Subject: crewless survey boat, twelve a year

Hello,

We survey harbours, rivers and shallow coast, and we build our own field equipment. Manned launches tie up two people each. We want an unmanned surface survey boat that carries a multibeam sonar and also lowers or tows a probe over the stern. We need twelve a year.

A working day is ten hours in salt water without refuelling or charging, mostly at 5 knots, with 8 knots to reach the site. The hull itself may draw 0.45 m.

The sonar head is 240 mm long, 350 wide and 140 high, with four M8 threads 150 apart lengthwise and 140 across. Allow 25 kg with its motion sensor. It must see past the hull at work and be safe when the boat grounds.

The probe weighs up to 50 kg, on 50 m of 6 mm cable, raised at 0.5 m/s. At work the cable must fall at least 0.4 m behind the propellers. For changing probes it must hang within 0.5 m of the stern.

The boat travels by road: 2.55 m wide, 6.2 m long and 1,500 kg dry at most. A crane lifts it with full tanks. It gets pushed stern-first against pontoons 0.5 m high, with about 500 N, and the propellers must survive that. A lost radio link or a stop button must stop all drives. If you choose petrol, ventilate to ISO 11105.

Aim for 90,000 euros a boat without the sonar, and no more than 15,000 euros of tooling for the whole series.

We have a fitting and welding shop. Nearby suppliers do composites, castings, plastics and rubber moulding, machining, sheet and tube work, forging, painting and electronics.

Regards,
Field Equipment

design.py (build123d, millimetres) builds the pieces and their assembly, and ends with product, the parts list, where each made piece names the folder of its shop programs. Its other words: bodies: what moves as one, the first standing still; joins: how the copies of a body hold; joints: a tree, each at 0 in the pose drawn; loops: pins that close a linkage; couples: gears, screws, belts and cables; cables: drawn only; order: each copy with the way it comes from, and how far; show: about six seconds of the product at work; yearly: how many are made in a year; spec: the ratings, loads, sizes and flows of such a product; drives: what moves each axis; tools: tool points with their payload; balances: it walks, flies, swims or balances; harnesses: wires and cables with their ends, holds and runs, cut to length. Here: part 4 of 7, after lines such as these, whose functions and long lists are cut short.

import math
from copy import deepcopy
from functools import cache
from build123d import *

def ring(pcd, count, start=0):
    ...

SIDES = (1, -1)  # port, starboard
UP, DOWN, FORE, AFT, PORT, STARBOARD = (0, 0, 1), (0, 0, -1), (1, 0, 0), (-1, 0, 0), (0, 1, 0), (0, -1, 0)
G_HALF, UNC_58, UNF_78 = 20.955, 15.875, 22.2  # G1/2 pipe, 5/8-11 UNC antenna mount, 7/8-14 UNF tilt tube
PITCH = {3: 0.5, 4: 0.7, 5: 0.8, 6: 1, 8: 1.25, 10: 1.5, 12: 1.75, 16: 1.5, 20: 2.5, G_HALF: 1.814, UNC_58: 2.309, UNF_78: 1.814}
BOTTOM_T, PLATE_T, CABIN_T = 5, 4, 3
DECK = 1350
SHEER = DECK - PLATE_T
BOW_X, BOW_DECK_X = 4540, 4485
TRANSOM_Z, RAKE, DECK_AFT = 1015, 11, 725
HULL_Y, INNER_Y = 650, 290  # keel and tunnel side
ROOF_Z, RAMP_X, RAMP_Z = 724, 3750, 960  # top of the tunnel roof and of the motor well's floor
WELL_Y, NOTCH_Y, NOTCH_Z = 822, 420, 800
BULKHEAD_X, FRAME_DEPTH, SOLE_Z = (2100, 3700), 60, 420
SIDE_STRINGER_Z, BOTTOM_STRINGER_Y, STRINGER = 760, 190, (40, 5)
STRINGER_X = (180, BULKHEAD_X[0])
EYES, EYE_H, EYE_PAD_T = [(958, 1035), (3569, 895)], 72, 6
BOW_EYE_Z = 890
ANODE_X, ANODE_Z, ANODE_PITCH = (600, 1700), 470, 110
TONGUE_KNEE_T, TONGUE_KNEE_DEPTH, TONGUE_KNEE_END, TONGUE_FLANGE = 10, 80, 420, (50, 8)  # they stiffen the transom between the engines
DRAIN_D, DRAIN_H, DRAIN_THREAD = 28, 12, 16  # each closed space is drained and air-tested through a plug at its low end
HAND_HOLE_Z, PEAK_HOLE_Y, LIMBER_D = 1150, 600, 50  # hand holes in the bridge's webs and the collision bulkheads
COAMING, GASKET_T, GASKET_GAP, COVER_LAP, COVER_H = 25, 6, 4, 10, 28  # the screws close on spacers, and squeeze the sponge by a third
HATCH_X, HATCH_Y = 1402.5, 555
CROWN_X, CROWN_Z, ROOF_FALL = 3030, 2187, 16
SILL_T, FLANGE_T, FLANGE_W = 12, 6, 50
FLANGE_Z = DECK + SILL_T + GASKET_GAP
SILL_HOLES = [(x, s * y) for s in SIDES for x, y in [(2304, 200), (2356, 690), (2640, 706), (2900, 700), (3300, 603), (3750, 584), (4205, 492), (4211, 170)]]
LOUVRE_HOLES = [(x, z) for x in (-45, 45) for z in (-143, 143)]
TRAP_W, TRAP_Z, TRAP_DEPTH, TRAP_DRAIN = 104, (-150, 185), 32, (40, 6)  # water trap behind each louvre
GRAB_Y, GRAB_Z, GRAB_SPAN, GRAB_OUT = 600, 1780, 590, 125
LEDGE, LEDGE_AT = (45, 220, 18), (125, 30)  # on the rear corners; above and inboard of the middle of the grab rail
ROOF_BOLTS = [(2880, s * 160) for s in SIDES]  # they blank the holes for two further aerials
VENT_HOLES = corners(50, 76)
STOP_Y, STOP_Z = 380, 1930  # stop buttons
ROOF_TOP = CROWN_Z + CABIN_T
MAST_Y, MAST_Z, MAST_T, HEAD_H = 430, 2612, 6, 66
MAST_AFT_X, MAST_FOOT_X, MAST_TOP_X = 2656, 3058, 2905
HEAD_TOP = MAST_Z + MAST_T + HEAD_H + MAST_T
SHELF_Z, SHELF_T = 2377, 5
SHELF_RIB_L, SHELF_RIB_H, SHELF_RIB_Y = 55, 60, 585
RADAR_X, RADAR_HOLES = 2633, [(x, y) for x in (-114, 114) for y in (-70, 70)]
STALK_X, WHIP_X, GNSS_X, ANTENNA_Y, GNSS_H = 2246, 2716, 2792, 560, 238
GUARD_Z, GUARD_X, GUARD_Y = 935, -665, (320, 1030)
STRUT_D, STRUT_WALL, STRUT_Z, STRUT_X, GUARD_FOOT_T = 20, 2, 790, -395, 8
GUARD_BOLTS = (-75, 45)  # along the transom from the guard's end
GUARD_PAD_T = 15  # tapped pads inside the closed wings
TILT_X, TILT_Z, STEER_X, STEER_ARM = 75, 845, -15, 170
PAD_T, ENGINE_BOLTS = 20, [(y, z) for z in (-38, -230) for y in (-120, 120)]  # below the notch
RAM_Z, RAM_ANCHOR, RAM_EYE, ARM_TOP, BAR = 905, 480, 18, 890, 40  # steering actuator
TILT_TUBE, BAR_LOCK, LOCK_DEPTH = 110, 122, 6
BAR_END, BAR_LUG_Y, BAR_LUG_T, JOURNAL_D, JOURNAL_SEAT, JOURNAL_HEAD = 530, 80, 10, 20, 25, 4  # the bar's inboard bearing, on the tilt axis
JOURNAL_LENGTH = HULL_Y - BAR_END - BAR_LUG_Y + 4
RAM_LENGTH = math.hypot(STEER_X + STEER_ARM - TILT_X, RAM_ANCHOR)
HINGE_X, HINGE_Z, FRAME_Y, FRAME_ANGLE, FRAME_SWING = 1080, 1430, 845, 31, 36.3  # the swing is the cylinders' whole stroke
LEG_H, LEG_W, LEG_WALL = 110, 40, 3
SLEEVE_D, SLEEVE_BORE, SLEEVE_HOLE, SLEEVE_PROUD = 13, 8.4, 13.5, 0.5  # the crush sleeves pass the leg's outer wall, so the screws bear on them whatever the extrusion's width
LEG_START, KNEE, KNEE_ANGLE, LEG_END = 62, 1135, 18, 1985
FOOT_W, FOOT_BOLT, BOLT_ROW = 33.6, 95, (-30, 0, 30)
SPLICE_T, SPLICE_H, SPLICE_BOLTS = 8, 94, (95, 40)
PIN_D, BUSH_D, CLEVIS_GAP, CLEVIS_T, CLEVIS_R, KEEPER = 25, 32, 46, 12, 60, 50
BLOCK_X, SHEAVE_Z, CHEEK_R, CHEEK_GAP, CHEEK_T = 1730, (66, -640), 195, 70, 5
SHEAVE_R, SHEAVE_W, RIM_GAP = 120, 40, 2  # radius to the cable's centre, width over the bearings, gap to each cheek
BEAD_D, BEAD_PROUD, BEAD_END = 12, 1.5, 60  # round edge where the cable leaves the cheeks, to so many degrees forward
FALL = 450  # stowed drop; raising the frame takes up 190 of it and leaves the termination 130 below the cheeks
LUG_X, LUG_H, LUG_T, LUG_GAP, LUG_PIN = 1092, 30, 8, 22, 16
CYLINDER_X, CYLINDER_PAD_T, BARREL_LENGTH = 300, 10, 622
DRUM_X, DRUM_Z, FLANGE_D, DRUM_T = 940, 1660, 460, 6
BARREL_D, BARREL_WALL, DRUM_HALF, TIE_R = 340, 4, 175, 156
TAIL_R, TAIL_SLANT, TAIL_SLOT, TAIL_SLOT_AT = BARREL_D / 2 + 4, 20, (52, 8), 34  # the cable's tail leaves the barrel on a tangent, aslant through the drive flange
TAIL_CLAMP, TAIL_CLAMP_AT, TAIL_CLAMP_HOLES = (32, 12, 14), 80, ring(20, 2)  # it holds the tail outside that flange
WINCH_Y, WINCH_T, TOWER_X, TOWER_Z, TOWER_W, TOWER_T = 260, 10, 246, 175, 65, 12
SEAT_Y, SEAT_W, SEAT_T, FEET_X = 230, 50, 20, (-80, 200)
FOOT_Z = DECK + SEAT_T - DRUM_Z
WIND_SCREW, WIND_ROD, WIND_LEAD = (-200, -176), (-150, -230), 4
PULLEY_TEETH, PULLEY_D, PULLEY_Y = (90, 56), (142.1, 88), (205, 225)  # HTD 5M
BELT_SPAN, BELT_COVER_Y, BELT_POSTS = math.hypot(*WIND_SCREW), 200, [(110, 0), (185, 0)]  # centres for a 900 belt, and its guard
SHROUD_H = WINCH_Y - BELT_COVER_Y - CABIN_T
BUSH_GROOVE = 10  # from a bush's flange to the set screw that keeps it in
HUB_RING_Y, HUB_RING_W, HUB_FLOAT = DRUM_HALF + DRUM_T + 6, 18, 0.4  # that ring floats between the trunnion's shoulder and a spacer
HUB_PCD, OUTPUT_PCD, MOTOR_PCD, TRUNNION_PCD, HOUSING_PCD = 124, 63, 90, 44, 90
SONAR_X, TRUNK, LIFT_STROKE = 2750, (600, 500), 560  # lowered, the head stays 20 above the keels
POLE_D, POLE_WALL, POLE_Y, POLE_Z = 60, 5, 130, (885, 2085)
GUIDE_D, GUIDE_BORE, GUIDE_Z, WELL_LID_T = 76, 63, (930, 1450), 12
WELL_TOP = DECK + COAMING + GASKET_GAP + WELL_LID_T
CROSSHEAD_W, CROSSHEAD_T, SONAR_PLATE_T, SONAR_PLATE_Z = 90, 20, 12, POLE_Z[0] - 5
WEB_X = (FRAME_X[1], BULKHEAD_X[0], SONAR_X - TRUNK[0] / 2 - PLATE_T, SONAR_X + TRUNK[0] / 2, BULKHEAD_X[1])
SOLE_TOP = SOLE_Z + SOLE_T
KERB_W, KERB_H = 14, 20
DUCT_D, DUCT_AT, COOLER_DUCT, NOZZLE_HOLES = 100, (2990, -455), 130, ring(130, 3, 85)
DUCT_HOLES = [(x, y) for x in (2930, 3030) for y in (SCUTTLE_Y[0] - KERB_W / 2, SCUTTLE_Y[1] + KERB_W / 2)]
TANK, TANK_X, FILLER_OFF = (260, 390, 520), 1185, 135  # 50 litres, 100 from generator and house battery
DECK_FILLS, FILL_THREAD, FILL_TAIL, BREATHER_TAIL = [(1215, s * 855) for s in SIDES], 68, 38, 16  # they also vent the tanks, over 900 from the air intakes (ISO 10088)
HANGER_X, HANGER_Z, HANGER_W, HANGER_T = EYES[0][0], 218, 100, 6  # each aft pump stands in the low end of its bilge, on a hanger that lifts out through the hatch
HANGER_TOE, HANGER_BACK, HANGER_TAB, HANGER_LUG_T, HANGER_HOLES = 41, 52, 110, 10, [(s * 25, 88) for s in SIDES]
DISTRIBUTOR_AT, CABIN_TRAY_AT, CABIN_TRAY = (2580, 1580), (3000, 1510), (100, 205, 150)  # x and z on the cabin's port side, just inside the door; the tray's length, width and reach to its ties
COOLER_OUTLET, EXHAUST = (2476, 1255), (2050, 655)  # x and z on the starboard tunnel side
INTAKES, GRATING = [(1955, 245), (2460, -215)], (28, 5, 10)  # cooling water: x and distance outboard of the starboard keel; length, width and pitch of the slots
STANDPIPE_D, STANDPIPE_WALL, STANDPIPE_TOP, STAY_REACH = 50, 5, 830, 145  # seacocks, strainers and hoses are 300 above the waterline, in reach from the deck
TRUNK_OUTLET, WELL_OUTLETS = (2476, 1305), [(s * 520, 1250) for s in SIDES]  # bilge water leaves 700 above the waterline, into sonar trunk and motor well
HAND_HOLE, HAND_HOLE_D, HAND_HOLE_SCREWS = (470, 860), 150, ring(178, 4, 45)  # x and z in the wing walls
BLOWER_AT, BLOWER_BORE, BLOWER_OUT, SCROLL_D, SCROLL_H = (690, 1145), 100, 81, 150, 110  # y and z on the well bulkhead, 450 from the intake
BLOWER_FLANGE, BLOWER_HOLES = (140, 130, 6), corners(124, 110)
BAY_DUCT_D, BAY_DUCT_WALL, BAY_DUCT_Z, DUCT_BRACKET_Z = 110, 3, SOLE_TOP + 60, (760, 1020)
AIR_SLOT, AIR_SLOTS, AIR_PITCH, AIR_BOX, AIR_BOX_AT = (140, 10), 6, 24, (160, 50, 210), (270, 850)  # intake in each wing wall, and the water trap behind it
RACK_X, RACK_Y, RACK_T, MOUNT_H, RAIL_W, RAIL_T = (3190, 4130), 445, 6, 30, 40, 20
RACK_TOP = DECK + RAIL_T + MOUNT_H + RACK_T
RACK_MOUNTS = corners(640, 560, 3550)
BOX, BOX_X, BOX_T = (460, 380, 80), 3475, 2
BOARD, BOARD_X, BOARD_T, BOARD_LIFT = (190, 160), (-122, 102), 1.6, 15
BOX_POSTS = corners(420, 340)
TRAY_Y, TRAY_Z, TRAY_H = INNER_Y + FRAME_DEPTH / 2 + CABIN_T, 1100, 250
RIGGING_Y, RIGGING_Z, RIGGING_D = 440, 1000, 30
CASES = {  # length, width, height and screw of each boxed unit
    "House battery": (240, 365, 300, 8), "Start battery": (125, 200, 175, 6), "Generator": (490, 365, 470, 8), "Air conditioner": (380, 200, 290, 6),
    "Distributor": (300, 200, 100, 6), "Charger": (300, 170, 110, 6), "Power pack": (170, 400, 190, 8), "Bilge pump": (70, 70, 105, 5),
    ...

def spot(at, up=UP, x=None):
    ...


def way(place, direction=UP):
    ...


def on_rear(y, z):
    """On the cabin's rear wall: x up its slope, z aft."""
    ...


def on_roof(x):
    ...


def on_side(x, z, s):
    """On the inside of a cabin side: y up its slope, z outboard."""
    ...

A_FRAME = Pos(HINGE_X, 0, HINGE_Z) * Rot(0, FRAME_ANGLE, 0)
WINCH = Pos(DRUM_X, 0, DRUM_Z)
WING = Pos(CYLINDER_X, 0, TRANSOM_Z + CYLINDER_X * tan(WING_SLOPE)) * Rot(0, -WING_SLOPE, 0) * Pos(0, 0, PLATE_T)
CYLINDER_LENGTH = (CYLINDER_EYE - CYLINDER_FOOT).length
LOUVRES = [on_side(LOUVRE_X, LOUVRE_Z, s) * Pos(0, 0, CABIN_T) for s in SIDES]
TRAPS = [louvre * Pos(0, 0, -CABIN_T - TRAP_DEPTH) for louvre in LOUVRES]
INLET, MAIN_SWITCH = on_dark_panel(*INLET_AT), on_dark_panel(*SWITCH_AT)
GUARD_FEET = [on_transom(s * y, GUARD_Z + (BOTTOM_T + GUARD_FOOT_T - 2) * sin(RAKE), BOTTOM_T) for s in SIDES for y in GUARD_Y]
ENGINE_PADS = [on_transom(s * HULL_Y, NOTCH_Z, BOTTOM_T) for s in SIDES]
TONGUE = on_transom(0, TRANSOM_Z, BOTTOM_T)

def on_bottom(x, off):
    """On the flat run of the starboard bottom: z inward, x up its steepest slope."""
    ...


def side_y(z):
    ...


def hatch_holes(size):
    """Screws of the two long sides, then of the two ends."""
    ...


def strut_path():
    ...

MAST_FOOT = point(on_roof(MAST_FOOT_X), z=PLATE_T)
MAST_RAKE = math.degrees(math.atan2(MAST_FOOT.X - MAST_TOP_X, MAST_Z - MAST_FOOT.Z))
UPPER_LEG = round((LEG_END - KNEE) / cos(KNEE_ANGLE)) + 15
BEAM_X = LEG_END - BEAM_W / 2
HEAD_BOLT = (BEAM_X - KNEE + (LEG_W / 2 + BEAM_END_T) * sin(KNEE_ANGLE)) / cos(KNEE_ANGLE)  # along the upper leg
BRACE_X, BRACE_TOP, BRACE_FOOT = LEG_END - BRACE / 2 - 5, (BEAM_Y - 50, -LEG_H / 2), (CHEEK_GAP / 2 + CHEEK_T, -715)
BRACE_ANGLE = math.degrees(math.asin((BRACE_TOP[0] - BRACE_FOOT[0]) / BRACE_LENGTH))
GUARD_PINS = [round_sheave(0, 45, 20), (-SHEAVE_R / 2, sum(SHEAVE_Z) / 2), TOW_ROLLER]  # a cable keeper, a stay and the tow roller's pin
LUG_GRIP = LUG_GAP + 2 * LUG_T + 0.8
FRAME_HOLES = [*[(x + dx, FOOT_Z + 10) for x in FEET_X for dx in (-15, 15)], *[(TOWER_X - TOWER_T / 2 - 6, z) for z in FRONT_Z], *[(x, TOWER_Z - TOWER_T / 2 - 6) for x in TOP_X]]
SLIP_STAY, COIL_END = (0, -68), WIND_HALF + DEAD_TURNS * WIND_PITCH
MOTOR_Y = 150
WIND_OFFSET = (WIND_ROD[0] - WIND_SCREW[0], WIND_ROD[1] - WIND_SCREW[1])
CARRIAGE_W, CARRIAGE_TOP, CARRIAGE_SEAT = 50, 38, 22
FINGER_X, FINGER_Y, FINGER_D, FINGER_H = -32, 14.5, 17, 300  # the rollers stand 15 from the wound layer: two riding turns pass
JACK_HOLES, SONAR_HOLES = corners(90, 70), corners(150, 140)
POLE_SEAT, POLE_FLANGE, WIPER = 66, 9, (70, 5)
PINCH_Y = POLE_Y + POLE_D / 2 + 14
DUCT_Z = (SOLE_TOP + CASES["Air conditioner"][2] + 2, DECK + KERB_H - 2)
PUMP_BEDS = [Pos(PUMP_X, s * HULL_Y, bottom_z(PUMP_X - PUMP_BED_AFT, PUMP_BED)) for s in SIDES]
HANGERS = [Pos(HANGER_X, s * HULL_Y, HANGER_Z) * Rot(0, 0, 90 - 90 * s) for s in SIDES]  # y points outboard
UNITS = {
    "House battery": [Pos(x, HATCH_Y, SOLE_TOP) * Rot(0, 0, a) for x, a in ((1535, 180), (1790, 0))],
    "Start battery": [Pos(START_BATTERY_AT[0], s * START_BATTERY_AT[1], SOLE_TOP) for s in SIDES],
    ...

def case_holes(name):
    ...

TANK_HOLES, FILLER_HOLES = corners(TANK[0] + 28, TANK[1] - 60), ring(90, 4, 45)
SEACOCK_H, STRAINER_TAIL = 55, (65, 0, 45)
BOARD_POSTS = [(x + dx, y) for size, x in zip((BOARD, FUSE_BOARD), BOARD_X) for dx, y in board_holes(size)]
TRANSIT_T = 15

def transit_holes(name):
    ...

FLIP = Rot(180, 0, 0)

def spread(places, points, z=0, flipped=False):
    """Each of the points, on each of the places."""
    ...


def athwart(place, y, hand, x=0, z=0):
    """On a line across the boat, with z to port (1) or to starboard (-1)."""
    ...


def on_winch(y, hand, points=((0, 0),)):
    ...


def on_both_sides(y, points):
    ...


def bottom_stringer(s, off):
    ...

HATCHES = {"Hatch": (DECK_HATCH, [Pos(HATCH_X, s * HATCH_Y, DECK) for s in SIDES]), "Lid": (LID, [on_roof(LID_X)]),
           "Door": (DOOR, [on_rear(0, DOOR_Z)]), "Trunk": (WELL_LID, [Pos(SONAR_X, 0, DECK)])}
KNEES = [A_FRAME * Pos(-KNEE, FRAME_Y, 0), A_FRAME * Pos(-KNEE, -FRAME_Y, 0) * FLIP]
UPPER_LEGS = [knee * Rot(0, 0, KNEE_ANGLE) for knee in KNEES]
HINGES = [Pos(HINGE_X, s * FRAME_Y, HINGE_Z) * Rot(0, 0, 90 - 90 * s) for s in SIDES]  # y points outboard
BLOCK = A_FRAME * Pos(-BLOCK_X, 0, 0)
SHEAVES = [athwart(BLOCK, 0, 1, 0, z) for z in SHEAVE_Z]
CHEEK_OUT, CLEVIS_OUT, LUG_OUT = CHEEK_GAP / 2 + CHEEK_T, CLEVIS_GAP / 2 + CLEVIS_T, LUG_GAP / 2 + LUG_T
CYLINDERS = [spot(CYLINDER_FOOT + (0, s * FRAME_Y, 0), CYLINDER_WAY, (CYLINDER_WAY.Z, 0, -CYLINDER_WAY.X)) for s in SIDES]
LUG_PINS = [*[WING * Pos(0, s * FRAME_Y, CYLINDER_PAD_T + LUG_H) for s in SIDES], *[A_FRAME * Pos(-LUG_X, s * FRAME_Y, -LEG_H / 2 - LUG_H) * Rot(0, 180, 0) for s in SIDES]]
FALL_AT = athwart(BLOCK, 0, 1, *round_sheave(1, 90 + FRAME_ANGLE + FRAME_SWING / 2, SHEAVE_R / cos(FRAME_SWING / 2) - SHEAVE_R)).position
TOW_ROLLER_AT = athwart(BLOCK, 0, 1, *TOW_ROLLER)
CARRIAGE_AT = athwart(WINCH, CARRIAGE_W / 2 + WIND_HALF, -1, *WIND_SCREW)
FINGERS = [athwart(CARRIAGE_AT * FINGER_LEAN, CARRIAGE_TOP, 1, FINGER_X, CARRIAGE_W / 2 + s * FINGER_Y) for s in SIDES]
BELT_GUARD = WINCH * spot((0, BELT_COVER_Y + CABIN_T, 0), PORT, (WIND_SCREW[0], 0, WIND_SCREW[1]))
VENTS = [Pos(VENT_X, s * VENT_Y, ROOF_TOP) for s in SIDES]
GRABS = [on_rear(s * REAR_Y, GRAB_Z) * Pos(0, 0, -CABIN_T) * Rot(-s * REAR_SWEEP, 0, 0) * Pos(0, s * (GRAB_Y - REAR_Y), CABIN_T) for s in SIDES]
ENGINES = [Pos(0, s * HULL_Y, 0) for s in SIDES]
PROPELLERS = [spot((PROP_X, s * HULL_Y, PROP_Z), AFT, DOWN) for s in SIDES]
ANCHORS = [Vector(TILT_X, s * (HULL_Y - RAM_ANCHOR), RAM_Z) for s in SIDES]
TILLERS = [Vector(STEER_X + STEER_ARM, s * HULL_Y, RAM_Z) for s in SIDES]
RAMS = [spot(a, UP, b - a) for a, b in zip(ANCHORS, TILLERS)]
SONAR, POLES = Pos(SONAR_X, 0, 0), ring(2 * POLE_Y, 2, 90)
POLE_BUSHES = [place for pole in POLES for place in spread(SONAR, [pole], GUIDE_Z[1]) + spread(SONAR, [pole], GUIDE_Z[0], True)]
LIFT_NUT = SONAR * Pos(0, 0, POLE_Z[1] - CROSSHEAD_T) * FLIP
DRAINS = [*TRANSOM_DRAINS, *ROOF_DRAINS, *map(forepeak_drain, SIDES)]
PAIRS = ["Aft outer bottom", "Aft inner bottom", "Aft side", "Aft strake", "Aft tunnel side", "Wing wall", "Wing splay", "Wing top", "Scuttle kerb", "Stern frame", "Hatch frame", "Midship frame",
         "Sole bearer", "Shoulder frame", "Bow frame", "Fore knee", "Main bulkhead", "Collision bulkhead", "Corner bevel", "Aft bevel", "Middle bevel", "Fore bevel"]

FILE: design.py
AT = {
    "Cross web": [Pos(x, 0, ROOF_Z) for x in WEB_X[:2]], **{name: [Pos(x, 0, ROOF_Z)] for name, x in zip(("Aft trunk web", "Trunk web", "Bow web"), WEB_X[2:])},
    "Transom knee": [Pos(0, s * (INNER_Y - PLATE_T - TONGUE_KNEE_T / 2), 0) for s in SIDES], "Transom flange": [TONGUE],
    "Drain boss": DRAINS, "Drain plug": spread(DRAINS, [(0, 0)], DRAIN_H),
    **dict.fromkeys(("Intake wall", "Intake floor"), [Pos(AIR_BOX_AT[0], s * (WELL_Y + PLATE_T), AIR_BOX_AT[1]) * Rot(0, 0, 90 - 90 * s) for s in SIDES]),
    "Stringer": [place for s in SIDES for place in (bottom_stringer(s, -BOTTOM_STRINGER_Y), bottom_stringer(s, BOTTOM_STRINGER_Y),
                                                    Pos(STRINGER_X[0], s * (side_y(SIDE_STRINGER_Z) - STRINGER[0] / 2), SIDE_STRINGER_Z + STRINGER[1] / 2))],
    **dict.fromkeys(("Lifting eye", "Eye pad"), [Pos(x, s * y, DECK) for s in SIDES for x, y in EYES]),
    "Deck knee": [Pos(x, 0, 0) * Rot(0, 0, 90 - 90 * s) for s in SIDES for x in (EYES[0][0], HINGE_X)],
    "Bow eye": [Pos(BOW_X + PLATE_T, s * (HULL_Y + 4), BOW_EYE_Z) for s in SIDES],
    "Anode pad": [spot((x, s * (INNER_Y - PLATE_T), ANODE_Z), (0, -s, 0)) for s in SIDES for x in ANODE_X],
    "Anode": [spot((x, s * (INNER_Y - PLATE_T - 12), ANODE_Z), (0, -s, 0)) for s in SIDES for x in ANODE_X],
    "Engine pad": ENGINE_PADS,
    "Guard": [Pos(0, s * sum(GUARD_Y) / 2, GUARD_Z) for s in SIDES],
    "Guard strut": [Pos(0, s * y, 0) for s in SIDES for y in GUARD_Y],
    "Guard foot": GUARD_FEET, "Guard pad": spread(GUARD_FEET[1::2], [(0, 0)], -BOTTOM_T - GUARD_PAD_T),
    "Strut plug": [spot(strut_path()[-1] + (0, s * y, 0), AFT) for s in SIDES for y in GUARD_Y],
    # Cabin and mast
    "Cabin sill": [Pos(0, 0, DECK)],
    "Cabin gasket": [Pos(0, 0, DECK + SILL_T)],
    "Sill spacer": spread(Pos(), SILL_HOLES, DECK + SILL_T),
    "Hatch spacer": [place for size, places in HATCHES.values() for place in spread(places, hatch_holes(size), COAMING)],
    "Cabin flange": [Pos(0, 0, FLANGE_Z)],
    "Louvre": LOUVRES, "Trap back": TRAPS,
    "Trap wall": [trap * half for trap in TRAPS for half in (Pos(), Pos(0, 0, TRAP_DEPTH) * Rot(0, 180, 0))],
    "Rear ledge": [grab * Pos(LEDGE_AT[0], -s * LEDGE_AT[1], LEDGE[2] / 2) for grab, s in zip(GRABS, SIDES)],
    "Grab rail": spread(GRABS, [(0, 0)], PLATE_T),
    "Gooseneck": VENTS, "Vent flange": VENTS,
    "Mast pad": spread([Pos(MAST_AFT_X, 0, ROOF_TOP), on_roof(MAST_FOOT_X)], [(0, s * MAST_Y) for s in SIDES]) + spread(GRABS, ring(GRAB_SPAN, 2)),  # the grab rails stand on four more
    "Mast post": [Pos(MAST_AFT_X, s * MAST_Y, ROOF_TOP + PLATE_T) for s in SIDES],
    "Mast stay": [Pos(MAST_FOOT + (0, s * MAST_Y, 0)) * Rot(0, -MAST_RAKE, 0) for s in SIDES],
    "Mast plate": [Pos(0, 0, MAST_Z)],
    "Mast fairing": [Pos(0, 0, MAST_Z + MAST_T)],
    "Mast back": [Pos(0, 0, MAST_Z + MAST_T)],
    "Radar plate": [Pos(0, 0, HEAD_TOP - MAST_T)],
    "Antenna shelf": [Pos(0, 0, SHELF_Z)], "Shelf rib": [Pos(GNSS_X, s * SHELF_RIB_Y, SHELF_Z) for s in SIDES],
    # A-frame
    "Lower leg": KNEES, "Upper leg": UPPER_LEGS, "Outer splice": KNEES, "Inner splice": KNEES,
    "Leg foot": [athwart(A_FRAME, s * FRAME_Y + FOOT_W / 2, -1) for s in SIDES],
    "Hinge bush": [athwart(hinge, s * FOOT_W / 2, s) for hinge in HINGES for s in SIDES],
    "Clevis lug": [hinge * Pos(0, s * (CLEVIS_GAP + CLEVIS_T) / 2, 0) for hinge in HINGES for s in SIDES],
    "Hinge pin": [athwart(hinge, CLEVIS_OUT, 1) for hinge in HINGES],
    "Pin keeper": [hinge * Pos(0, CLEVIS_OUT + 2.5, 0) for hinge in HINGES],
    "Head beam": [A_FRAME * Pos(-BEAM_X, 0, 0)],
    "Beam end": [leg * Pos(-HEAD_BOLT, -LEG_W / 2, 0) for leg in UPPER_LEGS],
    "Crush sleeve": [athwart(leg, LEG_WALL - LEG_W / 2, 1, -HEAD_BOLT, z) for leg in UPPER_LEGS for z in BOLT_ROW],
    "Leg plug": [leg * spot((-UPPER_LEG, 0, 0), AFT, UP) for leg in UPPER_LEGS],
    "Cheek": [BLOCK * Pos(0, s * (CHEEK_GAP + CHEEK_T) / 2, 0) for s in SIDES],
    "Cheek spacer": [athwart(BLOCK, -CHEEK_GAP / 2, 1, x, z) for x, z in GUARD_PINS[:2]],
    "Tow roller": [TOW_ROLLER_AT], "Roller pin": spread(TOW_ROLLER_AT, [(0, 0)], -CHEEK_GAP / 2),
    "Cheek bead": [BLOCK * Pos(0, s * ((CHEEK_GAP + BEAD_D) / 2 - BEAD_PROUD), SHEAVE_Z[1]) for s in SIDES],
    "Brace": [A_FRAME * Pos(-BRACE_X, s * BRACE_FOOT[0], BRACE_FOOT[1]) * Rot(0, 0, 90 - 90 * s) * Rot(-BRACE_ANGLE, 0, 0) for s in SIDES],
    "Sheave": SHEAVES,
    "Sheave axle": spread(SHEAVES, [(0, 0)], -CHEEK_OUT, True),
    "Sheave inner ring": [sheave * Pos(0, 0, z) for sheave in SHEAVES for z in (SHEAVE_W / 2 - 12, -SHEAVE_W / 2)],
    "Axle spacer": [sheave * Pos(0, 0, z) for sheave in SHEAVES for z in (SHEAVE_W / 2, -CHEEK_GAP / 2)],
    "Bearing spacer": spread(SHEAVES, [(0, 0)], 12 - SHEAVE_W / 2),
    "Cylinder pad": [WING * Pos(0, FRAME_Y, 0), WING * Pos(0, -FRAME_Y, CYLINDER_PAD_T) * FLIP],
    "Cylinder lug": [pin * Pos(0, s * (LUG_GAP + LUG_T) / 2, 0) for pin in LUG_PINS for s in SIDES],
    "Cylinder pin": [athwart(pin, s * LUG_OUT, s) for pin, s in zip(LUG_PINS, SIDES * 2)],
    "Pin clip": [athwart(pin, s * (LUG_OUT - LUG_GRIP), -s) * Rot(0, 0, -90 * s) for pin, s in zip(LUG_PINS, SIDES * 2)],
    "Cylinder barrel": CYLINDERS,
    "Cylinder rod": spread(CYLINDERS, [(0, 0)], CYLINDER_LENGTH),
    # Winch
    "Winch seat": [Pos(DRUM_X, s * SEAT_Y, DECK) for s in SIDES],
    "Winch foot": [WINCH * Pos(x, 0, FOOT_Z + 10) for x in FEET_X],
    "Port winch side": [WINCH * Pos(0, WINCH_Y + WINCH_T, 0)],
    "Starboard winch side": [WINCH * Pos(0, -WINCH_Y, 0)],
    "Winch front": [WINCH * Pos(TOWER_X - TOWER_T / 2 - 6, 0, 0)],
    "Winch top": [WINCH * Pos(0, 0, TOWER_Z - TOWER_T / 2 - 6)],
    "Drive flange": on_winch(-DRUM_HALF, -1), "Idle flange": on_winch(DRUM_HALF, 1), "Drum barrel": on_winch(-DRUM_HALF, 1),
    "Tie bar": on_winch(0, 1, ring(2 * TIE_R, 8, 22.5)), "Wound cable": on_winch(0, 1),
    "Drum hub": on_winch(DRUM_HALF + DRUM_T, 1), "Hub inner ring": on_winch(HUB_RING_Y, 1), "Trunnion spacer": on_winch(HUB_RING_Y + HUB_RING_W, 1),
    "Trunnion": on_winch(MOTOR_Y, 1), "Winch motor": on_winch(MOTOR_Y, 1), "Winch output": on_winch(-DRUM_HALF, 1),
    "Stub axle": on_winch(-DRUM_HALF - DRUM_T, -1), "Stub inner ring": on_winch(-WINCH_Y - WINCH_T, 1), "Bearing housing": on_winch(-WINCH_Y - WINCH_T, -1),
    "Slip ring rotor": on_winch(61 - WINCH_Y, -1), "Slip ring stator": on_winch(61 - WINCH_Y, -1),
    "Drum pulley": on_winch(PULLEY_Y[0], 1), "Screw pulley": on_winch(PULLEY_Y[0], 1, [WIND_SCREW]), "Wind belt": [WINCH * Pos(0, sum(PULLEY_Y) / 2, 0)],
    "Belt cover": spread(BELT_GUARD, [(0, 0)], -CABIN_T), "Belt shroud": [BELT_GUARD, BELT_GUARD * Pos(0, 0, SHROUD_H) * FLIP], "Belt post": spread(BELT_GUARD, BELT_POSTS),
    "Tail clamp": on_winch(-DRUM_HALF - DRUM_T, -1, [(TAIL_R, TAIL_CLAMP_AT)]),
    "Wind screw": on_winch(0, 1, [WIND_SCREW]), "Guide rod": on_winch(0, 1, [WIND_ROD]),
    "Screw bush": [athwart(WINCH, s * WINCH_Y, -s, *WIND_SCREW) for s in SIDES],
    "Wind carriage": [CARRIAGE_AT], "Wind nut": [CARRIAGE_AT * FLIP],
    "Carriage bush": spread(CARRIAGE_AT, [WIND_OFFSET], 0, True) + spread(CARRIAGE_AT, [WIND_OFFSET], CARRIAGE_W),
    "Wind finger": FINGERS, "Wind roller": FINGERS, "Finger washer": spread(FINGERS, [(0, 0)], FINGER_H),
    "Termination": [Pos(FALL_AT - (0, 0, FALL))],
    # Sonar lift
    "Pole guide": spread(SONAR, POLES, GUIDE_Z[0]),
    "Pole bush": POLE_BUSHES[2:], "Pole wiper": spread(POLE_BUSHES[2:], [(0, 0)], POLE_FLANGE - WIPER[1]),
    "Steady collar": POLE_BUSHES[:1], "Steady seal": spread(POLE_BUSHES[0], [(0, 0)], POLE_FLANGE - WIPER[1]), "Steady bush": POLE_BUSHES[1:2],
    "Pole plug": [SONAR * Pos(0, POLE_Y, POLE_Z[1])],
    "Steady pole": spread(SONAR, POLES[:1], POLE_Z[0]), "Sonar pole": spread(SONAR, POLES[1:], POLE_Z[0]),
    "Sonar plate": [SONAR * Pos(0, 0, SONAR_PLATE_Z)], "Sonar head": [SONAR * Pos(0, 0, SONAR_PLATE_Z)],
    "Crosshead": [SONAR * Pos(0, 0, POLE_Z[1] - CROSSHEAD_T)],
    "Lift jack": [SONAR * Pos(0, 0, WELL_TOP)], "Lift screw": [SONAR * Pos(0, 0, WELL_TOP)], "Lift nut": [LIFT_NUT],
    # Outboards
    "Clamp bracket": ENGINES, "Swivel bracket": ENGINES, "Engine leg": ENGINES, "Engine cowl": ENGINES,
    "Propeller shaft": PROPELLERS, "Propeller": PROPELLERS,
    "Steering bar": [Pos(TILT_X, s * HULL_Y, TILT_Z) * Rot(0, 0, -90 * s) for s in SIDES],
    "Bar lug": [Pos(0, s * (BAR_LUG_Y + BAR_LUG_T / 2), 0) for s in SIDES],
    "Bar bush": [athwart(Pos(), s * BAR_LUG_Y, -s, TILT_X, TILT_Z) for s in SIDES],
    "Bar journal": [athwart(Pos(), s * (HULL_Y - BAR_END - JOURNAL_LENGTH), -s, TILT_X, TILT_Z) for s in SIDES],
    "Tilt tube cap": [athwart(Pos(), s * (HULL_Y + TILT_TUBE), s, TILT_X, TILT_Z) for s in SIDES],
    "Anchor post": [Pos(a.X, a.Y, TILT_Z + BAR / 2) for a in ANCHORS],
    "Tiller post": [Pos(a.X, a.Y, ARM_TOP) for a in TILLERS],
    "Pivot washer": [Pos(a + (0, 0, RAM_EYE / 2 + 0.2)) for a in ANCHORS + TILLERS],
    "Steering actuator": RAMS, "Steering rod": spread(RAMS, [(RAM_LENGTH, 0)]),
}
for bearing in ("Sheave", "Hub", "Stub"):
    AT[f"{bearing} outer ring"] = AT[f"{bearing} inner ring"]

# Screws and nuts: standard, and places with z pointing out of the work
FASTENERS = {
    "Anode screw": ("ISO4762 M8x25", spread(AT["Anode"], ring(ANODE_PITCH, 2), 14)),
    "Guard bolt": ("ISO4017 M10x30", spread(GUARD_FEET, [(0, z) for z in GUARD_BOLTS], GUARD_FOOT_T)),
    "Guard nut": ("ISO7040 M10", spread(GUARD_FEET[::2], [(0, z) for z in GUARD_BOLTS], -BOTTOM_T, True)),
    "Cabin screw": ("ISO4017 M8x20", spread(Pos(), SILL_HOLES, FLANGE_Z + FLANGE_T)),
    "Louvre screw": ("ISO7380 M5x50", spread(LOUVRES, LOUVRE_HOLES, 2)),
    "Louvre nut": ("ISO7040 M5", spread(TRAPS, LOUVRE_HOLES, -CABIN_T, True)),
    "Blanking bolt": ("ISO4017 M10x20", spread(Pos(), ROOF_BOLTS, ROOF_TOP)),
    "Blanking nut": ("ISO7040 M10", spread(Pos(), ROOF_BOLTS, CROWN_Z, True)),
    "Vent screw": ("ISO7380 M5x16", spread(VENTS, VENT_HOLES, 5)),
    "Vent nut": ("ISO7040 M5", spread(VENTS, VENT_HOLES, -CABIN_T, True)),
    "Foot screw": ("ISO7380 M8x16", [athwart(knee, s * LEG_W / 2, s, KNEE - FOOT_BOLT, z) for knee in KNEES for s in SIDES for z in BOLT_ROW]),
    "Knee screw": ("ISO7380 M8x12", [athwart(leg, s * LEG_W / 2, s, x, z) for pair in zip(KNEES, UPPER_LEGS) for leg, x in zip(pair, (SPLICE_BOLTS[0], -SPLICE_BOLTS[1])) for s in SIDES for z in BOLT_ROW]),
    "Head screw": ("ISO7380 M8x50", [athwart(leg, LEG_W / 2 + SLEEVE_PROUD, 1, -HEAD_BOLT, z) for leg in UPPER_LEGS for z in BOLT_ROW]),
    "Keeper screw": ("ISO4017 M8x16", [athwart(hinge, CLEVIS_OUT + 5, 1, 0, -KEEPER) for hinge in HINGES]),
    "Cheek screw": ("ISO7380 M8x20", [athwart(BLOCK, s * CHEEK_OUT, s, x, z) for s in SIDES for x, z in GUARD_PINS]),
    "Axle nut": ("ISO7040 M20", spread(SHEAVES, [(0, 0)], CHEEK_OUT)),
    "Winch bolt": ("ISO4017 M12x35", spread(WINCH, [(x, s * SEAT_Y) for x in FEET_X for s in SIDES], FOOT_Z + 20)),
    "Side screw": ("ISO7380 M6x20", on_both_sides(WINCH_Y + WINCH_T, [*FRAME_HOLES, WIND_ROD])),
    "Tie screw": ("ISO7380 M8x20", on_both_sides(DRUM_HALF + DRUM_T, ring(2 * TIE_R, 8, 22.5))),
    "Hub screw": ("ISO4762 M6x20", on_winch(DRUM_HALF, -1, ring(HUB_PCD, 4))),
    "Pulley screw": ("ISO4762 M6x35", on_winch(PULLEY_Y[1], 1, ring(HUB_PCD, 4, 45))),
    "Motor screw": ("ISO4762 M6x20", on_winch(MOTOR_Y + 12, 1, ring(MOTOR_PCD, 4))),
    "Trunnion screw": ("ISO4762 M6x25", on_winch(WINCH_Y + WINCH_T, 1, ring(TRUNNION_PCD, 6))),
    "Output screw": ("ISO4762 M6x25", on_winch(-DRUM_HALF - DRUM_T - 10, -1, ring(OUTPUT_PCD, 6))),
    "Housing screw": ("ISO7380 M6x16", on_winch(-WINCH_Y - WINCH_T - 8, -1, ring(HOUSING_PCD, 4, 45))),
    "Post screw": ("ISO7380 M8x20", spread(BELT_GUARD, BELT_POSTS, SHROUD_H + WINCH_T)),
    "Cover screw": ("ISO7380 M8x16", spread(BELT_GUARD, BELT_POSTS, -CABIN_T, True)),
    "Stay screw": ("ISO7380 M6x20", on_winch(-WINCH_Y - WINCH_T, -1, [SLIP_STAY])),
    "Set screw": ("ISO4026 M6x10", [AT["Screw pulley"][0] * spot((-15, 0, 27), AFT)]),
    "Rotor screw": ("ISO4026 M6x10", [AT["Slip ring rotor"][0] * spot((-25, 0, 5), AFT)]),
    "Carriage screw": ("ISO4762 M5x20", spread(AT["Wind nut"], ring(36, 2), 8)),
    "Bush screw": ("ISO4026 M5x8", [athwart(CARRIAGE_AT, WIND_OFFSET[1] - CARRIAGE_SEAT / 2 - 7, -1, WIND_OFFSET[0], z) for z in (BUSH_GROOVE, CARRIAGE_W - BUSH_GROOVE)]),
    "Guide screw": ("ISO4026 M5x8", [bush * spot((POLE_SEAT / 2 + out, 0, -BUSH_GROOVE), FORE) for bush, out in zip(POLE_BUSHES, (7, 5, 7, 7))]),
    "Finger screw": ("ISO4017 M10x20", spread(AT["Finger washer"], [(0, 0)], 2)),
    "Bar screw": ("ISO4026 M8x16", spread(AT["Steering bar"], [(BAR_LOCK, 0)], UNF_78 / 2 - LOCK_DEPTH + 16)),
    "Journal bolt": ("ISO4017 M10x70", spread(AT["Bar journal"], [(0, 0)], JOURNAL_HEAD)),
    "Sonar screw": ("ISO4762 M8x25", spread(AT["Sonar plate"], SONAR_HOLES, SONAR_PLATE_T)),
    "Jack screw": ("ISO4762 M8x20", spread(SONAR, JACK_HOLES, WELL_TOP + 10)),
    "Crosshead screw": ("ISO4762 M5x20", spread(LIFT_NUT, ring(46, 2), 8)),
    "Pinch screw": ("ISO4762 M8x70", [spot((SONAR_X - CROSSHEAD_W / 2, s * PINCH_Y, POLE_Z[1] - CROSSHEAD_T / 2), AFT) for s in SIDES]),
    "Engine bolt": ("ISO4017 M12x55", spread(ENGINE_PADS, ENGINE_BOLTS[:2], PAD_T + 12)),
    "Engine nut": ("ISO7040 M12", spread(ENGINE_PADS, ENGINE_BOLTS[:2], -BOTTOM_T, True)),
    "Pad bolt": ("ISO4017 M12x30", spread(ENGINE_PADS, ENGINE_BOLTS[2:], PAD_T + 12)),
    "Propeller nut": ("ISO7040 M12", spread(PROPELLERS, [(0, 0)], 30)),
    "Anchor bolt": ("ISO4017 M10x70", spread(AT["Pivot washer"][:2], [(0, 0)], 2)),
    "Tiller bolt": ("ISO4017 M10x40", spread(AT["Pivot washer"][2:], [(0, 0)], 2)),
}
for hatch, (size, places) in HATCHES.items():
    end_x, side = (v / 2 - COVER_LAP - COAMING / 2 for v in size[:2])
    AT[f"{hatch} coaming"] = spread(places, [(0, side), (0, -side)], COAMING / 2)
    AT[f"{hatch} end coaming"] = [place * Rot(0, 0, 90) for place in spread(places, [(end_x, 0), (-end_x, 0)], COAMING / 2)]
    AT[f"{hatch} gasket"] = spread(places, [(0, 0)], COAMING)
    AT[f"{hatch} cover"] = spread(places, [(0, 0)], COAMING + GASKET_GAP)
    cover_t, screw = (WELL_LID_T, "ISO4762 M6x30") if hatch == "Trunk" else (CABIN_T, "ISO7380 M6x20")
    FASTENERS[f"{hatch} screw"] = (screw, spread(AT[f"{hatch} cover"], hatch_holes(size), cover_t))

HANDS = {"Port": 1, "Starboard": -1}
CONTROL_BOX = Pos(BOX_X, 0, RACK_TOP)
TANKS = [Pos(TANK_X, s * HATCH_Y, SOLE_TOP) * Rot(0, 0, 90 - 90 * s) for s in SIDES]
STANDPIPES = [spot(place.position, UP, (*tuple(way(place, FORE))[:2], 0)) for place in (on_bottom(*intake) for intake in INTAKES)]
NIPPLES = [Pos(x, -HULL_Y - off, STANDPIPE_TOP) for x, off in INTAKES]
SEACOCKS = [nipple * Pos(0, 0, 20) * Rot(0, 0, turn) for nipple, turn in zip(NIPPLES, (90, -90))]
BLOWERS = [spot((DECK_AFT + PLATE_T, s * BLOWER_AT[0], BLOWER_AT[1]), FORE, PORT) for s in SIDES]
BAY_DUCTS = [Pos(DECK_AFT + PLATE_T + BLOWER_OUT, s * BLOWER_AT[0], 0) for s in SIDES]
FITTINGS = {"Exhaust outlet": [spot((EXHAUST[0], PLATE_T - INNER_Y, EXHAUST[1]), PORT)],
            "Deck fill": [Pos(x, y, DECK) * Rot(0, 0, 180 * (y < 0)) for x, y in DECK_FILLS],
            "Water outlet": [*[spot((DECK_AFT, y, z), AFT) for y, z in WELL_OUTLETS],
                             *[spot((x, s * (INNER_Y - PLATE_T), z), (0, -s, 0)) for s, (x, z) in ((1, TRUNK_OUTLET), (-1, TRUNK_OUTLET), (-1, COOLER_OUTLET))]]}
PAIRS += ["Cable tray", "Bay tray"]

# Where cables are held: copy, place (x across the lanes, z along the cables), lanes and their pitch
STATIONS = {"Front box transit": ("Front box transit-1", CONTROL_BOX * spot((BOX[0] / 2, 12, 34), FORE, STARBOARD), 5, 24)}
STATIONS["Cabin tie"] = ("Cabin tray-1", on_side(*CABIN_TRAY_AT, 1) * spot((0, 0, -CABIN_TRAY[2]), AFT, UP), 4, 22)
for k, (side, s) in enumerate(HANDS.items(), 1):
    for name, place, lanes, pitch in [("well", spot((DECK_AFT, s * 345, TRAY_Z), AFT, DOWN), 6, 22), ("bulkhead", spot((BULKHEAD_X[0], s * 345, TRAY_Z), AFT, DOWN), 10, 22),
                                      ("cross", spot((2300, s * INNER_Y, 850), (0, s, 0)), 2, 26), ("deck", spot((762, s * 420, DECK), UP, PORT), 2, 20),
                                      ("roof", spot((2640, s * 345, ROOF_TOP), UP, (0, s, 0)), 6, 14), ("box", CONTROL_BOX * spot((0, s * BOX[1] / 2, 34), (0, s, 0)), 13, 27),
                                      ("floor", spot((3110, s * 458, DECK), UP, (0, s, 0)), 11, 19), ("power", spot((BULKHEAD_X[0], s * 620, 810), AFT, DOWN), 3, 26)]:
        STATIONS[f"{side} {name} transit"] = (f"{side} {name} transit-1", place, lanes, pitch)
    for name, tray, x in [("aft", "Cable tray", 1130), ("middle", "Cable tray", 1650), ("bay", "Bay tray", 2480), ("scuttle", "Bay tray", 2850)]:
        STATIONS[f"{side} {name} tie"] = (f"{tray}-{k}", spot((x, s * TRAY_Y, TRAY_Z), (s, 0, 0), DOWN), 10, 22)
    STATIONS[f"{side} rack tie"] = ("Rack plate-1", spot((3640, s * 385, RACK_TOP), FORE, PORT), 5, 18)
TRANSITS = [name for name in STATIONS if "transit" in name]
ROOF_TRANSITS, BOX_TRANSITS = ([name for name in TRANSITS if sheet in name] for sheet in ("roof", "box"))  # in thin sheet: bolted through
WALL_TRANSITS = [name for name in TRANSITS if name not in ROOF_TRANSITS + BOX_TRANSITS]

AT |= UNITS | {name: [STATIONS[name][1]] for name in TRANSITS} | {
    "Pump bed": PUMP_BEDS, "Pump hanger": HANGERS, "Hanger lug": spread(HANGERS, [(0, 0)], SHEER - HANGER_Z),
    "Blower": BLOWERS, "Air grille": [blower * Pos(0, 0, -PLATE_T) * Rot(0, 180, 0) for blower in BLOWERS],
    "Bay duct": spread(BAY_DUCTS, [(0, 0)], BAY_DUCT_Z), "Duct bracket": [duct * Pos(0, 0, z) for duct in BAY_DUCTS for z in DUCT_BRACKET_Z],
    "Charger rail": [place for name in ("Charger", "Distributor", "Extinguisher") for place in spread(UNITS[name], [(0, y) for x, y in case_holes(name)[:2]])],
    "Air duct": [Pos(*DUCT_AT, DUCT_Z[0])], "Air nozzle": [Pos(*DUCT_AT, DECK + KERB_H + PLATE_T)],
    "Inspection plate": [*[athwart(Pos(), s * WELL_Y, -s, *HAND_HOLE) for s in SIDES],
                         *[spot((x, y, HAND_HOLE_Z), out, PORT) for x, y, out in [(DECK_AFT, 0, AFT), (WEB_X[2] + PLATE_T, 0, FORE), (WEB_X[3], 0, AFT),
                                                                                  *[(BULKHEAD_X[1], s * PEAK_HOLE_Y, AFT) for s in SIDES]]]],
    "Pack bed": spread(UNITS["Power pack"], [(0, 0)], -12),
    "Tank base": TANKS,
    "Tank wall": [tank * Pos(0, 0, PLATE_T) * Rot(0, 0, a) for tank in TANKS for a in (0, 180)],
    "Tank baffle": spread(TANKS, [(40, 0)], PLATE_T),
    "Tank top": spread(TANKS, [(0, 0)], PLATE_T + TANK[2]),
    "Tank filler": spread(TANKS, [(0, FILLER_OFF)], PLATE_T + TANK[2] + 6),
    "Generator standpipe": STANDPIPES[:1], "Cooler standpipe": STANDPIPES[1:],
    "Standpipe stay": [nipple * Pos(0, 0, -100) * Rot(0, 0, turn) for nipple, turn in zip(NIPPLES, (0, 90))],
    "Sea nipple": NIPPLES, "Seacock": SEACOCKS, "Strainer": [cock * Pos(0, 0, SEACOCK_H) * Rot(0, 0, turn) for cock, turn in zip(SEACOCKS, (90, 30))],
    **FITTINGS, **{f"{name} nut": spread(places, [(0, 0)], -PLATE_T, True) for name, places in FITTINGS.items()},
    "Rack rail": [Pos(0, y, DECK) for x, y in RACK_MOUNTS[:2]],
    "Rack mount": spread(Pos(), RACK_MOUNTS, DECK + RAIL_T),
    "Control box": [CONTROL_BOX], "Box lid": [CONTROL_BOX * Pos(0, 0, BOX[2])],
    "Box post": spread(CONTROL_BOX, BOX_POSTS, BOX_T), "Board post": spread(CONTROL_BOX, BOARD_POSTS, BOX_T),
    "Control board": [CONTROL_BOX * Pos(BOARD_X[0], 0, BOX_T + BOARD_LIFT)], "Fuse board": [CONTROL_BOX * Pos(BOARD_X[1], 0, BOX_T + BOARD_LIFT)],
    "Radar": [Pos(RADAR_X, 0, HEAD_TOP)],
    "Wind sensor": [Pos(STALK_X, 0, MAST_Z + MAST_T)],
    "Whip antenna": [Pos(WHIP_X, s * ANTENNA_Y, SHELF_Z + SHELF_T) * Rot(0, 0, -90 * s) for s in SIDES],
    "GNSS post": [Pos(GNSS_X, s * ANTENNA_Y, SHELF_Z + SHELF_T) for s in SIDES],
    "GNSS antenna": [Pos(GNSS_X, s * ANTENNA_Y, SHELF_Z + SHELF_T + GNSS_H) * Rot(0, 0, -90 * s) for s in SIDES],
    "Stop button": [on_rear(s * STOP_Y, STOP_Z) for s in SIDES],
    "Main switch": [MAIN_SWITCH],
    "Button nut": spread([*[on_rear(s * STOP_Y, STOP_Z) for s in SIDES], MAIN_SWITCH], [(0, 0)], -CABIN_T, True),
    "Shore inlet": [INLET], "Inlet nut": [INLET * Pos(0, 0, -CABIN_T) * FLIP],
    "Rigging gland": [spot((DECK_AFT, s * RIGGING_Y, RIGGING_Z), AFT) for s in SIDES],

    "Gland nut": [spot((DECK_AFT + PLATE_T, s * RIGGING_Y, RIGGING_Z), FORE) for s in SIDES],
    "Earth stud": [Pos(*DUCT_HOLES[3], DECK + KERB_H)],
    "Pole grommet": [SONAR * Pos(0, -POLE_Y, POLE_Z[1])],
}
FASTENERS |= {f"{name} screw": ({5: "ISO4762 M5x12", 6: "ISO4762 M6x16", 8: "ISO4762 M8x16"}[CASES[name][3]], spread(places, case_holes(name), 6)) for name, places in UNITS.items()} | {
    "Tank screw": ("ISO4762 M8x16", spread(TANKS, TANK_HOLES, PLATE_T)),
    "Hanger screw": ("ISO4762 M8x16", spread(AT["Hanger lug"], HANGER_HOLES, HANGER_T)),
    "Blower screw": ("ISO7380 M5x16", spread(AT["Air grille"], BLOWER_HOLES, 3)),
    "Filler screw": ("ISO4762 M5x12", spread(AT["Tank filler"], FILLER_HOLES, 6)),
    "Duct screw": ("ISO4762 M6x16", spread(Pos(), [(x, -y) for x, y in DUCT_HOLES], DECK + KERB_H + PLATE_T)),
    "Nozzle screw": ("ISO4762 M4x12", spread(AT["Air nozzle"], NOZZLE_HOLES, 6)),
    "Inspection screw": ("ISO7380 M4x12", spread(AT["Inspection plate"], HAND_HOLE_SCREWS, 6)),
    "Rack screw": ("ISO4762 M8x16", spread(Pos(), RACK_MOUNTS, RACK_TOP)),
    "Board screw": ("ISO4762 M3x8", spread(CONTROL_BOX, BOARD_POSTS, BOX_T + BOARD_LIFT + BOARD_T)),
    "Box screw": ("ISO7380 M5x10", spread(CONTROL_BOX, BOX_POSTS, BOX[2] + BOX_T)),
    "Radar screw": ("ISO4017 M8x20", spread(AT["Radar"], RADAR_HOLES, -MAST_T, True)),
    "Antenna screw": ("ISO7380 M8x20", spread(AT["Whip antenna"] + AT["GNSS post"], [(0, 0)], -SHELF_T, True) + spread(AT["Wind sensor"], [(0, 0)], -MAST_T, True)),
    "Roof screw": ("ISO4762 M5x25", [p for name in ROOF_TRANSITS for p in spread(AT[name], transit_holes(name), TRANSIT_T)]),
    "Roof nut": ("ISO7040 M5", [p for name in ROOF_TRANSITS for p in spread(AT[name], transit_holes(name), -CABIN_T, True)]),
    "Transit screw": ("ISO4762 M4x20", [p for name in WALL_TRANSITS for p in spread(AT[name], transit_holes(name), TRANSIT_T)]
                      + spread(AT["Tail clamp"], TAIL_CLAMP_HOLES, TAIL_CLAMP[2])),
    "Entry screw": ("ISO4762 M5x25", [p for name in BOX_TRANSITS for p in spread(AT[name], transit_holes(name), TRANSIT_T)]),
    "Entry nut": ("ISO7040 M5", [p for name in BOX_TRANSITS for p in spread(AT[name], transit_holes(name), -BOX_T, True)]),
}

# ---- Pieces: material and finish of what is made; name, finish and grams of what is bought

PLATE, BAR_STOCK, STAINLESS, ACETAL = "aluminium 5052-H32", "aluminium 6061-T6", "stainless steel 316", "acetal (POM)"
ORANGE, GREY, BLACK, WHITE, BARE, BRIGHT = "#dc5a14 paint", "#8e8c90 paint", "#101012 paint", "#e2e2e2 paint", "aluminium", "stainless steel"
MADE = {
    (PLATE, ORANGE): ["Aft outer bottom", "Aft inner bottom", "Port outer bottom", "Starboard outer bottom", "Port inner bottom", "Starboard inner bottom", "Aft side", "Port side",
                      "Starboard side", "Aft strake", "Port strake", "Starboard strake", "Aft tunnel side", "Port tunnel side", "Starboard tunnel side", "Aft tunnel roof",
                      "Fore tunnel roof", "Transom", "Bow plate", "Bow strake", "Well floor", "Wing top", "Bow eye", "Anode pad", "Engine pad",
                      "Rear bevel", "Corner bevel", "Aft bevel", "Middle bevel", "Fore bevel", "Nose bevel"],
    (PLATE, GREY): ["Aft deck", "Middle deck", "Fore deck", "Well bulkhead", "Wing wall", "Wing splay", "Stern frame", "Hatch frame", "Midship frame", "Shoulder frame", "Bow frame",
                    "Main bulkhead", "Collision bulkhead", "Cross web", "Deck knee", "Fore knee", "Lifting eye", "Hatch cover", "Lid cover", "Door cover", "Port cabin side", "Starboard cabin side",
                    "Cabin rear", "Cabin roof", "Soffit", "Cabin flange", "Cabin sill", "Mast pad", "Clevis lug", "Beam end", "Cheek", "Cylinder lug", "Cylinder pad",
                    "Port winch side", "Starboard winch side", "Winch front", "Drive flange", "Idle flange", "Drum barrel", "Belt cover", "Belt shroud"],
    (PLATE, BLACK): ["Port dark panel", "Starboard dark panel", "Cabin front"],
    (PLATE, WHITE): ["Mast plate", "Mast fairing", "Mast back", "Radar plate", "Louvre"],
    (PLATE, BARE): ["Antenna shelf", "Shelf rib", "Outer splice", "Inner splice", "Trunk cover", "Sonar plate", "Crosshead"],
    (BAR_STOCK, GREY): ["Stringer", "Hatch coaming", "Hatch end coaming", "Lid coaming", "Lid end coaming", "Door coaming", "Door end coaming", "Trunk coaming", "Trunk end coaming",
                        "Lower leg", "Upper leg", "Leg foot", "Head beam", "Brace", "Winch seat", "Winch foot", "Winch top"],
    (BAR_STOCK, BARE): ["Grab rail", "Mast post", "Mast stay", "Cheek spacer", "Belt post", "Crush sleeve", "Tie bar", "Drum hub", "Trunnion", "Trunnion spacer", "Bearing housing", "Wind carriage",
                        "Pole guide", "Sonar pole", "Steady pole", "Steering bar"],
    (STAINLESS, BRIGHT): ["Guard", "Guard strut", "Guard foot", "Gooseneck", "Vent flange", "Hinge pin", "Pin keeper", "Sheave axle", "Axle spacer", "Bearing spacer", "Cylinder pin",
                          "Stub axle", "Guide rod", "Wind finger", "Anchor post", "Tiller post", "Bar journal", "Roller pin"],
    (ACETAL, "white plastic"): ["Hinge bush", "Carriage bush", "Screw bush", "Pole bush", "Steady bush", "Steady collar", "Bar bush", "Wind roller"],
    ("PA6", "dark grey plastic"): ["Sheave"],
    (ACETAL, "dark grey plastic"): ["Tow roller"],
    ("foam", "black rubber"): ["Hatch gasket", "Lid gasket", "Door gasket", "Trunk gasket", "Cabin gasket"],  # closed-cell EPDM sponge
}


def thread(d, start, end, male=False, pitch=None):
    return {"male": male, "d": d, "pitch": pitch or PITCH[d], "from": list(start), "to": list(end)}


def tapped(d, points, depth, z=0):
    return [thread(d, (x, y, z), (x, y, z + depth)) for x, y in points]


OUTBOARD = "petrol outboard motor 7.3 kW, long shaft, with electric start, electric throttle and shift, and power tilt through a relay that the run circuit holds"
WINCH_DRIVE = "gear motor 24 V 500 W, planetary 90:1, with spring brake, encoder and CAN driver, IP67"
JACK = "worm lead screw jack Tr20x4, 1.5 kN, with motor 24 V 140 W, Hall counter and end switches"
CYLINDER = "hydraulic cylinder 40/25 x 500, double acting, 160 bar, with stroke sensor 24 V CAN"
ACTUATOR = "ball screw linear actuator 24 V 70 W, 1.2 kN, 45 mm/s, 200 stroke, with holding brake, end switches and potentiometer, IP67"
LEAD_SCREW, SLIP_RING = "lead screw Tr16x4, stainless, with machined ends and flange nut", "through-bore slip ring 30 mm, 6 ways, IP65"
BOUGHT = {
    "Rub rail": ("hollow D fender 80 x 50, polyurethane, for bonding, 10.7 m", "black rubber", 24000, "polyurethane rubber"),
    "Strut plug": ("ribbed tube plug 20", "black plastic", 3, "LDPE"), "Leg plug": ("ribbed tube plug 110 x 40", "#8e8c90 plastic", 22, "LDPE"),
    "Hatch spacer": ("spacer sleeve 6.4 x 10 x 4", BRIGHT, 1.5, STAINLESS), "Sill spacer": ("spacer sleeve 8.4 x 14 x 4", BRIGHT, 3, STAINLESS),
    "Anode": ("bolt-on hull anode", BARE, 1100, "aluminium"),
    "Clamp bracket": (OUTBOARD, BLACK, 7000, "aluminium"), "Swivel bracket": (OUTBOARD, BLACK, 3500, "aluminium"), "Engine leg": (OUTBOARD, BLACK, 14000, "aluminium"),
    "Engine cowl": (OUTBOARD, BLACK, 28500, "aluminium"), "Propeller shaft": (OUTBOARD, BRIGHT, 240, STAINLESS),
    "Tilt tube cap": ("cap nut 7/8-14 UNF", BRIGHT, 120, STAINLESS),
    "Propeller": ("propeller 7.8 x 8, three blades", WHITE, 800, "aluminium"),
    "Steering actuator": (ACTUATOR, BLACK, 2600, "aluminium"), "Steering rod": (ACTUATOR, BRIGHT, 500, STAINLESS),
    "Cylinder barrel": (CYLINDER, BLACK, 4600, "steel"), "Cylinder rod": (CYLINDER, "chrome", 3000, STAINLESS),
    "Winch motor": (WINCH_DRIVE, BLACK, 9000, "aluminium"), "Winch output": (WINCH_DRIVE, BRIGHT, 1100, STAINLESS),
    "Slip ring stator": (SLIP_RING, BLACK, 450, "aluminium"), "Slip ring rotor": (SLIP_RING, BARE, 150, "aluminium"),
    "Hub inner ring": ("ball bearing 6012-2RS, stainless", BRIGHT, 160, STAINLESS), "Hub outer ring": ("ball bearing 6012-2RS, stainless", BRIGHT, 260, STAINLESS),
    "Drum pulley": ("timing pulley HTD 5M, 90 teeth", BARE, 520, "aluminium"), "Screw pulley": ("timing pulley HTD 5M, 56 teeth", BARE, 360, "aluminium"),
    "Wind belt": ("timing belt HTD 5M-15, 900 long", "black rubber", 55, "rubber"),
    "Wind screw": (LEAD_SCREW, BRIGHT, 700, STAINLESS), "Wind nut": (LEAD_SCREW, "bronze", 150, "bronze"),
    "Wound cable": ("load-bearing tow cable 6 mm, six cores, 56 m", "dark grey plastic", 4500, "TPU"),
    "Termination": ("tow cable termination with eye", BRIGHT, 250, STAINLESS),
    "Lift jack": (JACK, BLACK, 3300, "aluminium"), "Lift screw": (JACK, BRIGHT, 1600, STAINLESS), "Lift nut": (JACK, "bronze", 220, "bronze"),
    "Pole wiper": ("rod wiper 60 x 70 x 5, NBR", "black rubber", 6, "rubber NBR"), "Pole plug": ("ribbed tube plug 50", "black plastic", 13, "LDPE"),
    "Steady seal": ("pipe seal with wide lip 50 x 70 x 5, EPDM", "black rubber", 7, "rubber EPDM"),
    "Tail clamp": ("cable clamp 6 mm, in two halves, anodised, rubber-lined", BARE, 9, "aluminium"),
    "Sonar head": ("multibeam sonar head 400 kHz", "dark grey plastic", 12000, "aluminium"),
}
STANDARD = {"Pivot washer": "ISO7089 M10", "Finger washer": "ISO7089 M10", "Pin clip": "DIN6799 12", "Sheave inner ring": "BEARING 6005", "Sheave outer ring": "BEARING 6005",
            "Stub inner ring": "BEARING 6205", "Stub outer ring": "BEARING 6205"}
THREADS = {
    "Winch motor": tapped(6, ring(MOTOR_PCD, 4), -12), "Winch output": tapped(6, ring(OUTPUT_PCD, 6), 12), "Slip ring stator": tapped(6, [SLIP_STAY], -14, 61),
    "Screw pulley": [thread(6, (-15, 0, 27), (-6, 0, 27))], "Slip ring rotor": [thread(6, (-25, 0, 5), (-15, 0, 5))], "Sonar head": tapped(8, SONAR_HOLES, -16),
    "Engine leg": tapped(10, [(STEER_X + STEER_ARM, 0)], -16, ARM_TOP), "Propeller shaft": [thread(12, (0, 0, 29), (0, 0, 48), True)],
    "Swivel bracket": [thread(UNF_78, (TILT_X, s * TILT_TUBE, TILT_Z), (TILT_X, s * (TILT_TUBE + 22), TILT_Z), True) for s in SIDES],
    "Steering bar": [thread(UNF_78, (TILT_TUBE, 0, 0), (TILT_TUBE + 30, 0, 0)), *tapped(10, [(RAM_ANCHOR, 0)], -28, BAR / 2), *tapped(8, [(BAR_LOCK, 0)], -10, BAR / 2),
                     thread(10, (BAR_END, 0, 0), (BAR_END - 28, 0, 0))],
    "Tilt tube cap": tapped(UNF_78, [(0, 0)], 24),
    "Wind carriage": [*tapped(5, ring(36, 2), 16),
                      *[thread(5, (WIND_OFFSET[0], WIND_OFFSET[1] - 17, z), (WIND_OFFSET[0], WIND_OFFSET[1] - 10, z)) for z in (BUSH_GROOVE, CARRIAGE_W - BUSH_GROOVE)]],
}
MADE[PLATE, GREY] += ["Battery sole", "Generator sole", "Starboard bay sole", "Sole bearer", "Pump bed", "Hanger lug", "Cable tray", "Bay tray", "Cabin tray", "Bow deck", "Aft trunk web",
                      "Trunk web", "Bow web", "Eye pad", "Guard pad", "Scuttle kerb", "Trap wall", "Trap back", "Intake wall", "Intake floor", "Duct bracket", "Standpipe stay"]
MADE[PLATE, ORANGE] += ["Pack bed", "Bar lug", "Transom knee", "Transom flange"]
MADE[PLATE, BARE] += ["Tank base", "Tank wall", "Tank baffle", "Tank top", "Rack plate", "Control box", "Box lid", "Duct plate", "Pump hanger"]
MADE[BAR_STOCK, GREY] += ["Rack rail", "Sea nipple", "Charger rail", "Rear ledge", "Generator standpipe", "Cooler standpipe", "Bay duct", "Cheek bead"]
MADE[BAR_STOCK, ORANGE] = ["Drain boss"]
MADE[BAR_STOCK, BARE] += ["GNSS post"]
MADE["FR4", "green plastic"] = ["Control board", "Fuse board"]
BOUGHT |= {name: (f"split cable transit with {STATIONS[name][2]} sealing inserts, IP66", "black plastic", 30 + 15 * STATIONS[name][2], "PA6") for name in TRANSITS} | {
    "House battery": ("LiFePO4 battery 12.8 V 400 Ah with BMS protection and its isolated CAN ports, thermistor, 150 A terminal fuse and terminal covers, sealed, ignition-protected", "blue plastic", 43000, "ABS"),
    "Start battery": ("AGM starting battery 12 V 35 Ah with ignition-protected terminal fuse and terminal covers", "black plastic", 11000, "PP"),
    "Generator": ("marine petrol generator 24 V DC 1.5 kW, sea-water cooled, ignition-protected, with CAN start, run contact input, self-priming pump and water lock, in sound shield on rubber mounts", WHITE, 75000, "steel"),
    "Air conditioner": ("marine air conditioner 24 V 400 W, 200 m3/h, with self-priming sea-water pump", WHITE, 18000, "steel"),
    "Distributor": ("DC distributor 24 V 150 A with remote isolator, shunt and CAN battery monitor, fuses, unswitched pump feed and drive contactor, IP65", "blue plastic", 4200, "ABS"),
    "Charger": ("battery charger 230 V to 24 V 16 A, isolated, fused, with 30 mA RCBO and galvanic isolator", "blue paint", 4000, "aluminium"),
    "Power pack": ("hydraulic power pack 24 V 500 W, 4 l/min, 50 bar, with solenoid valve, flow divider, relays and sensor junction, IP66", "dark grey paint", 14000, "aluminium"),
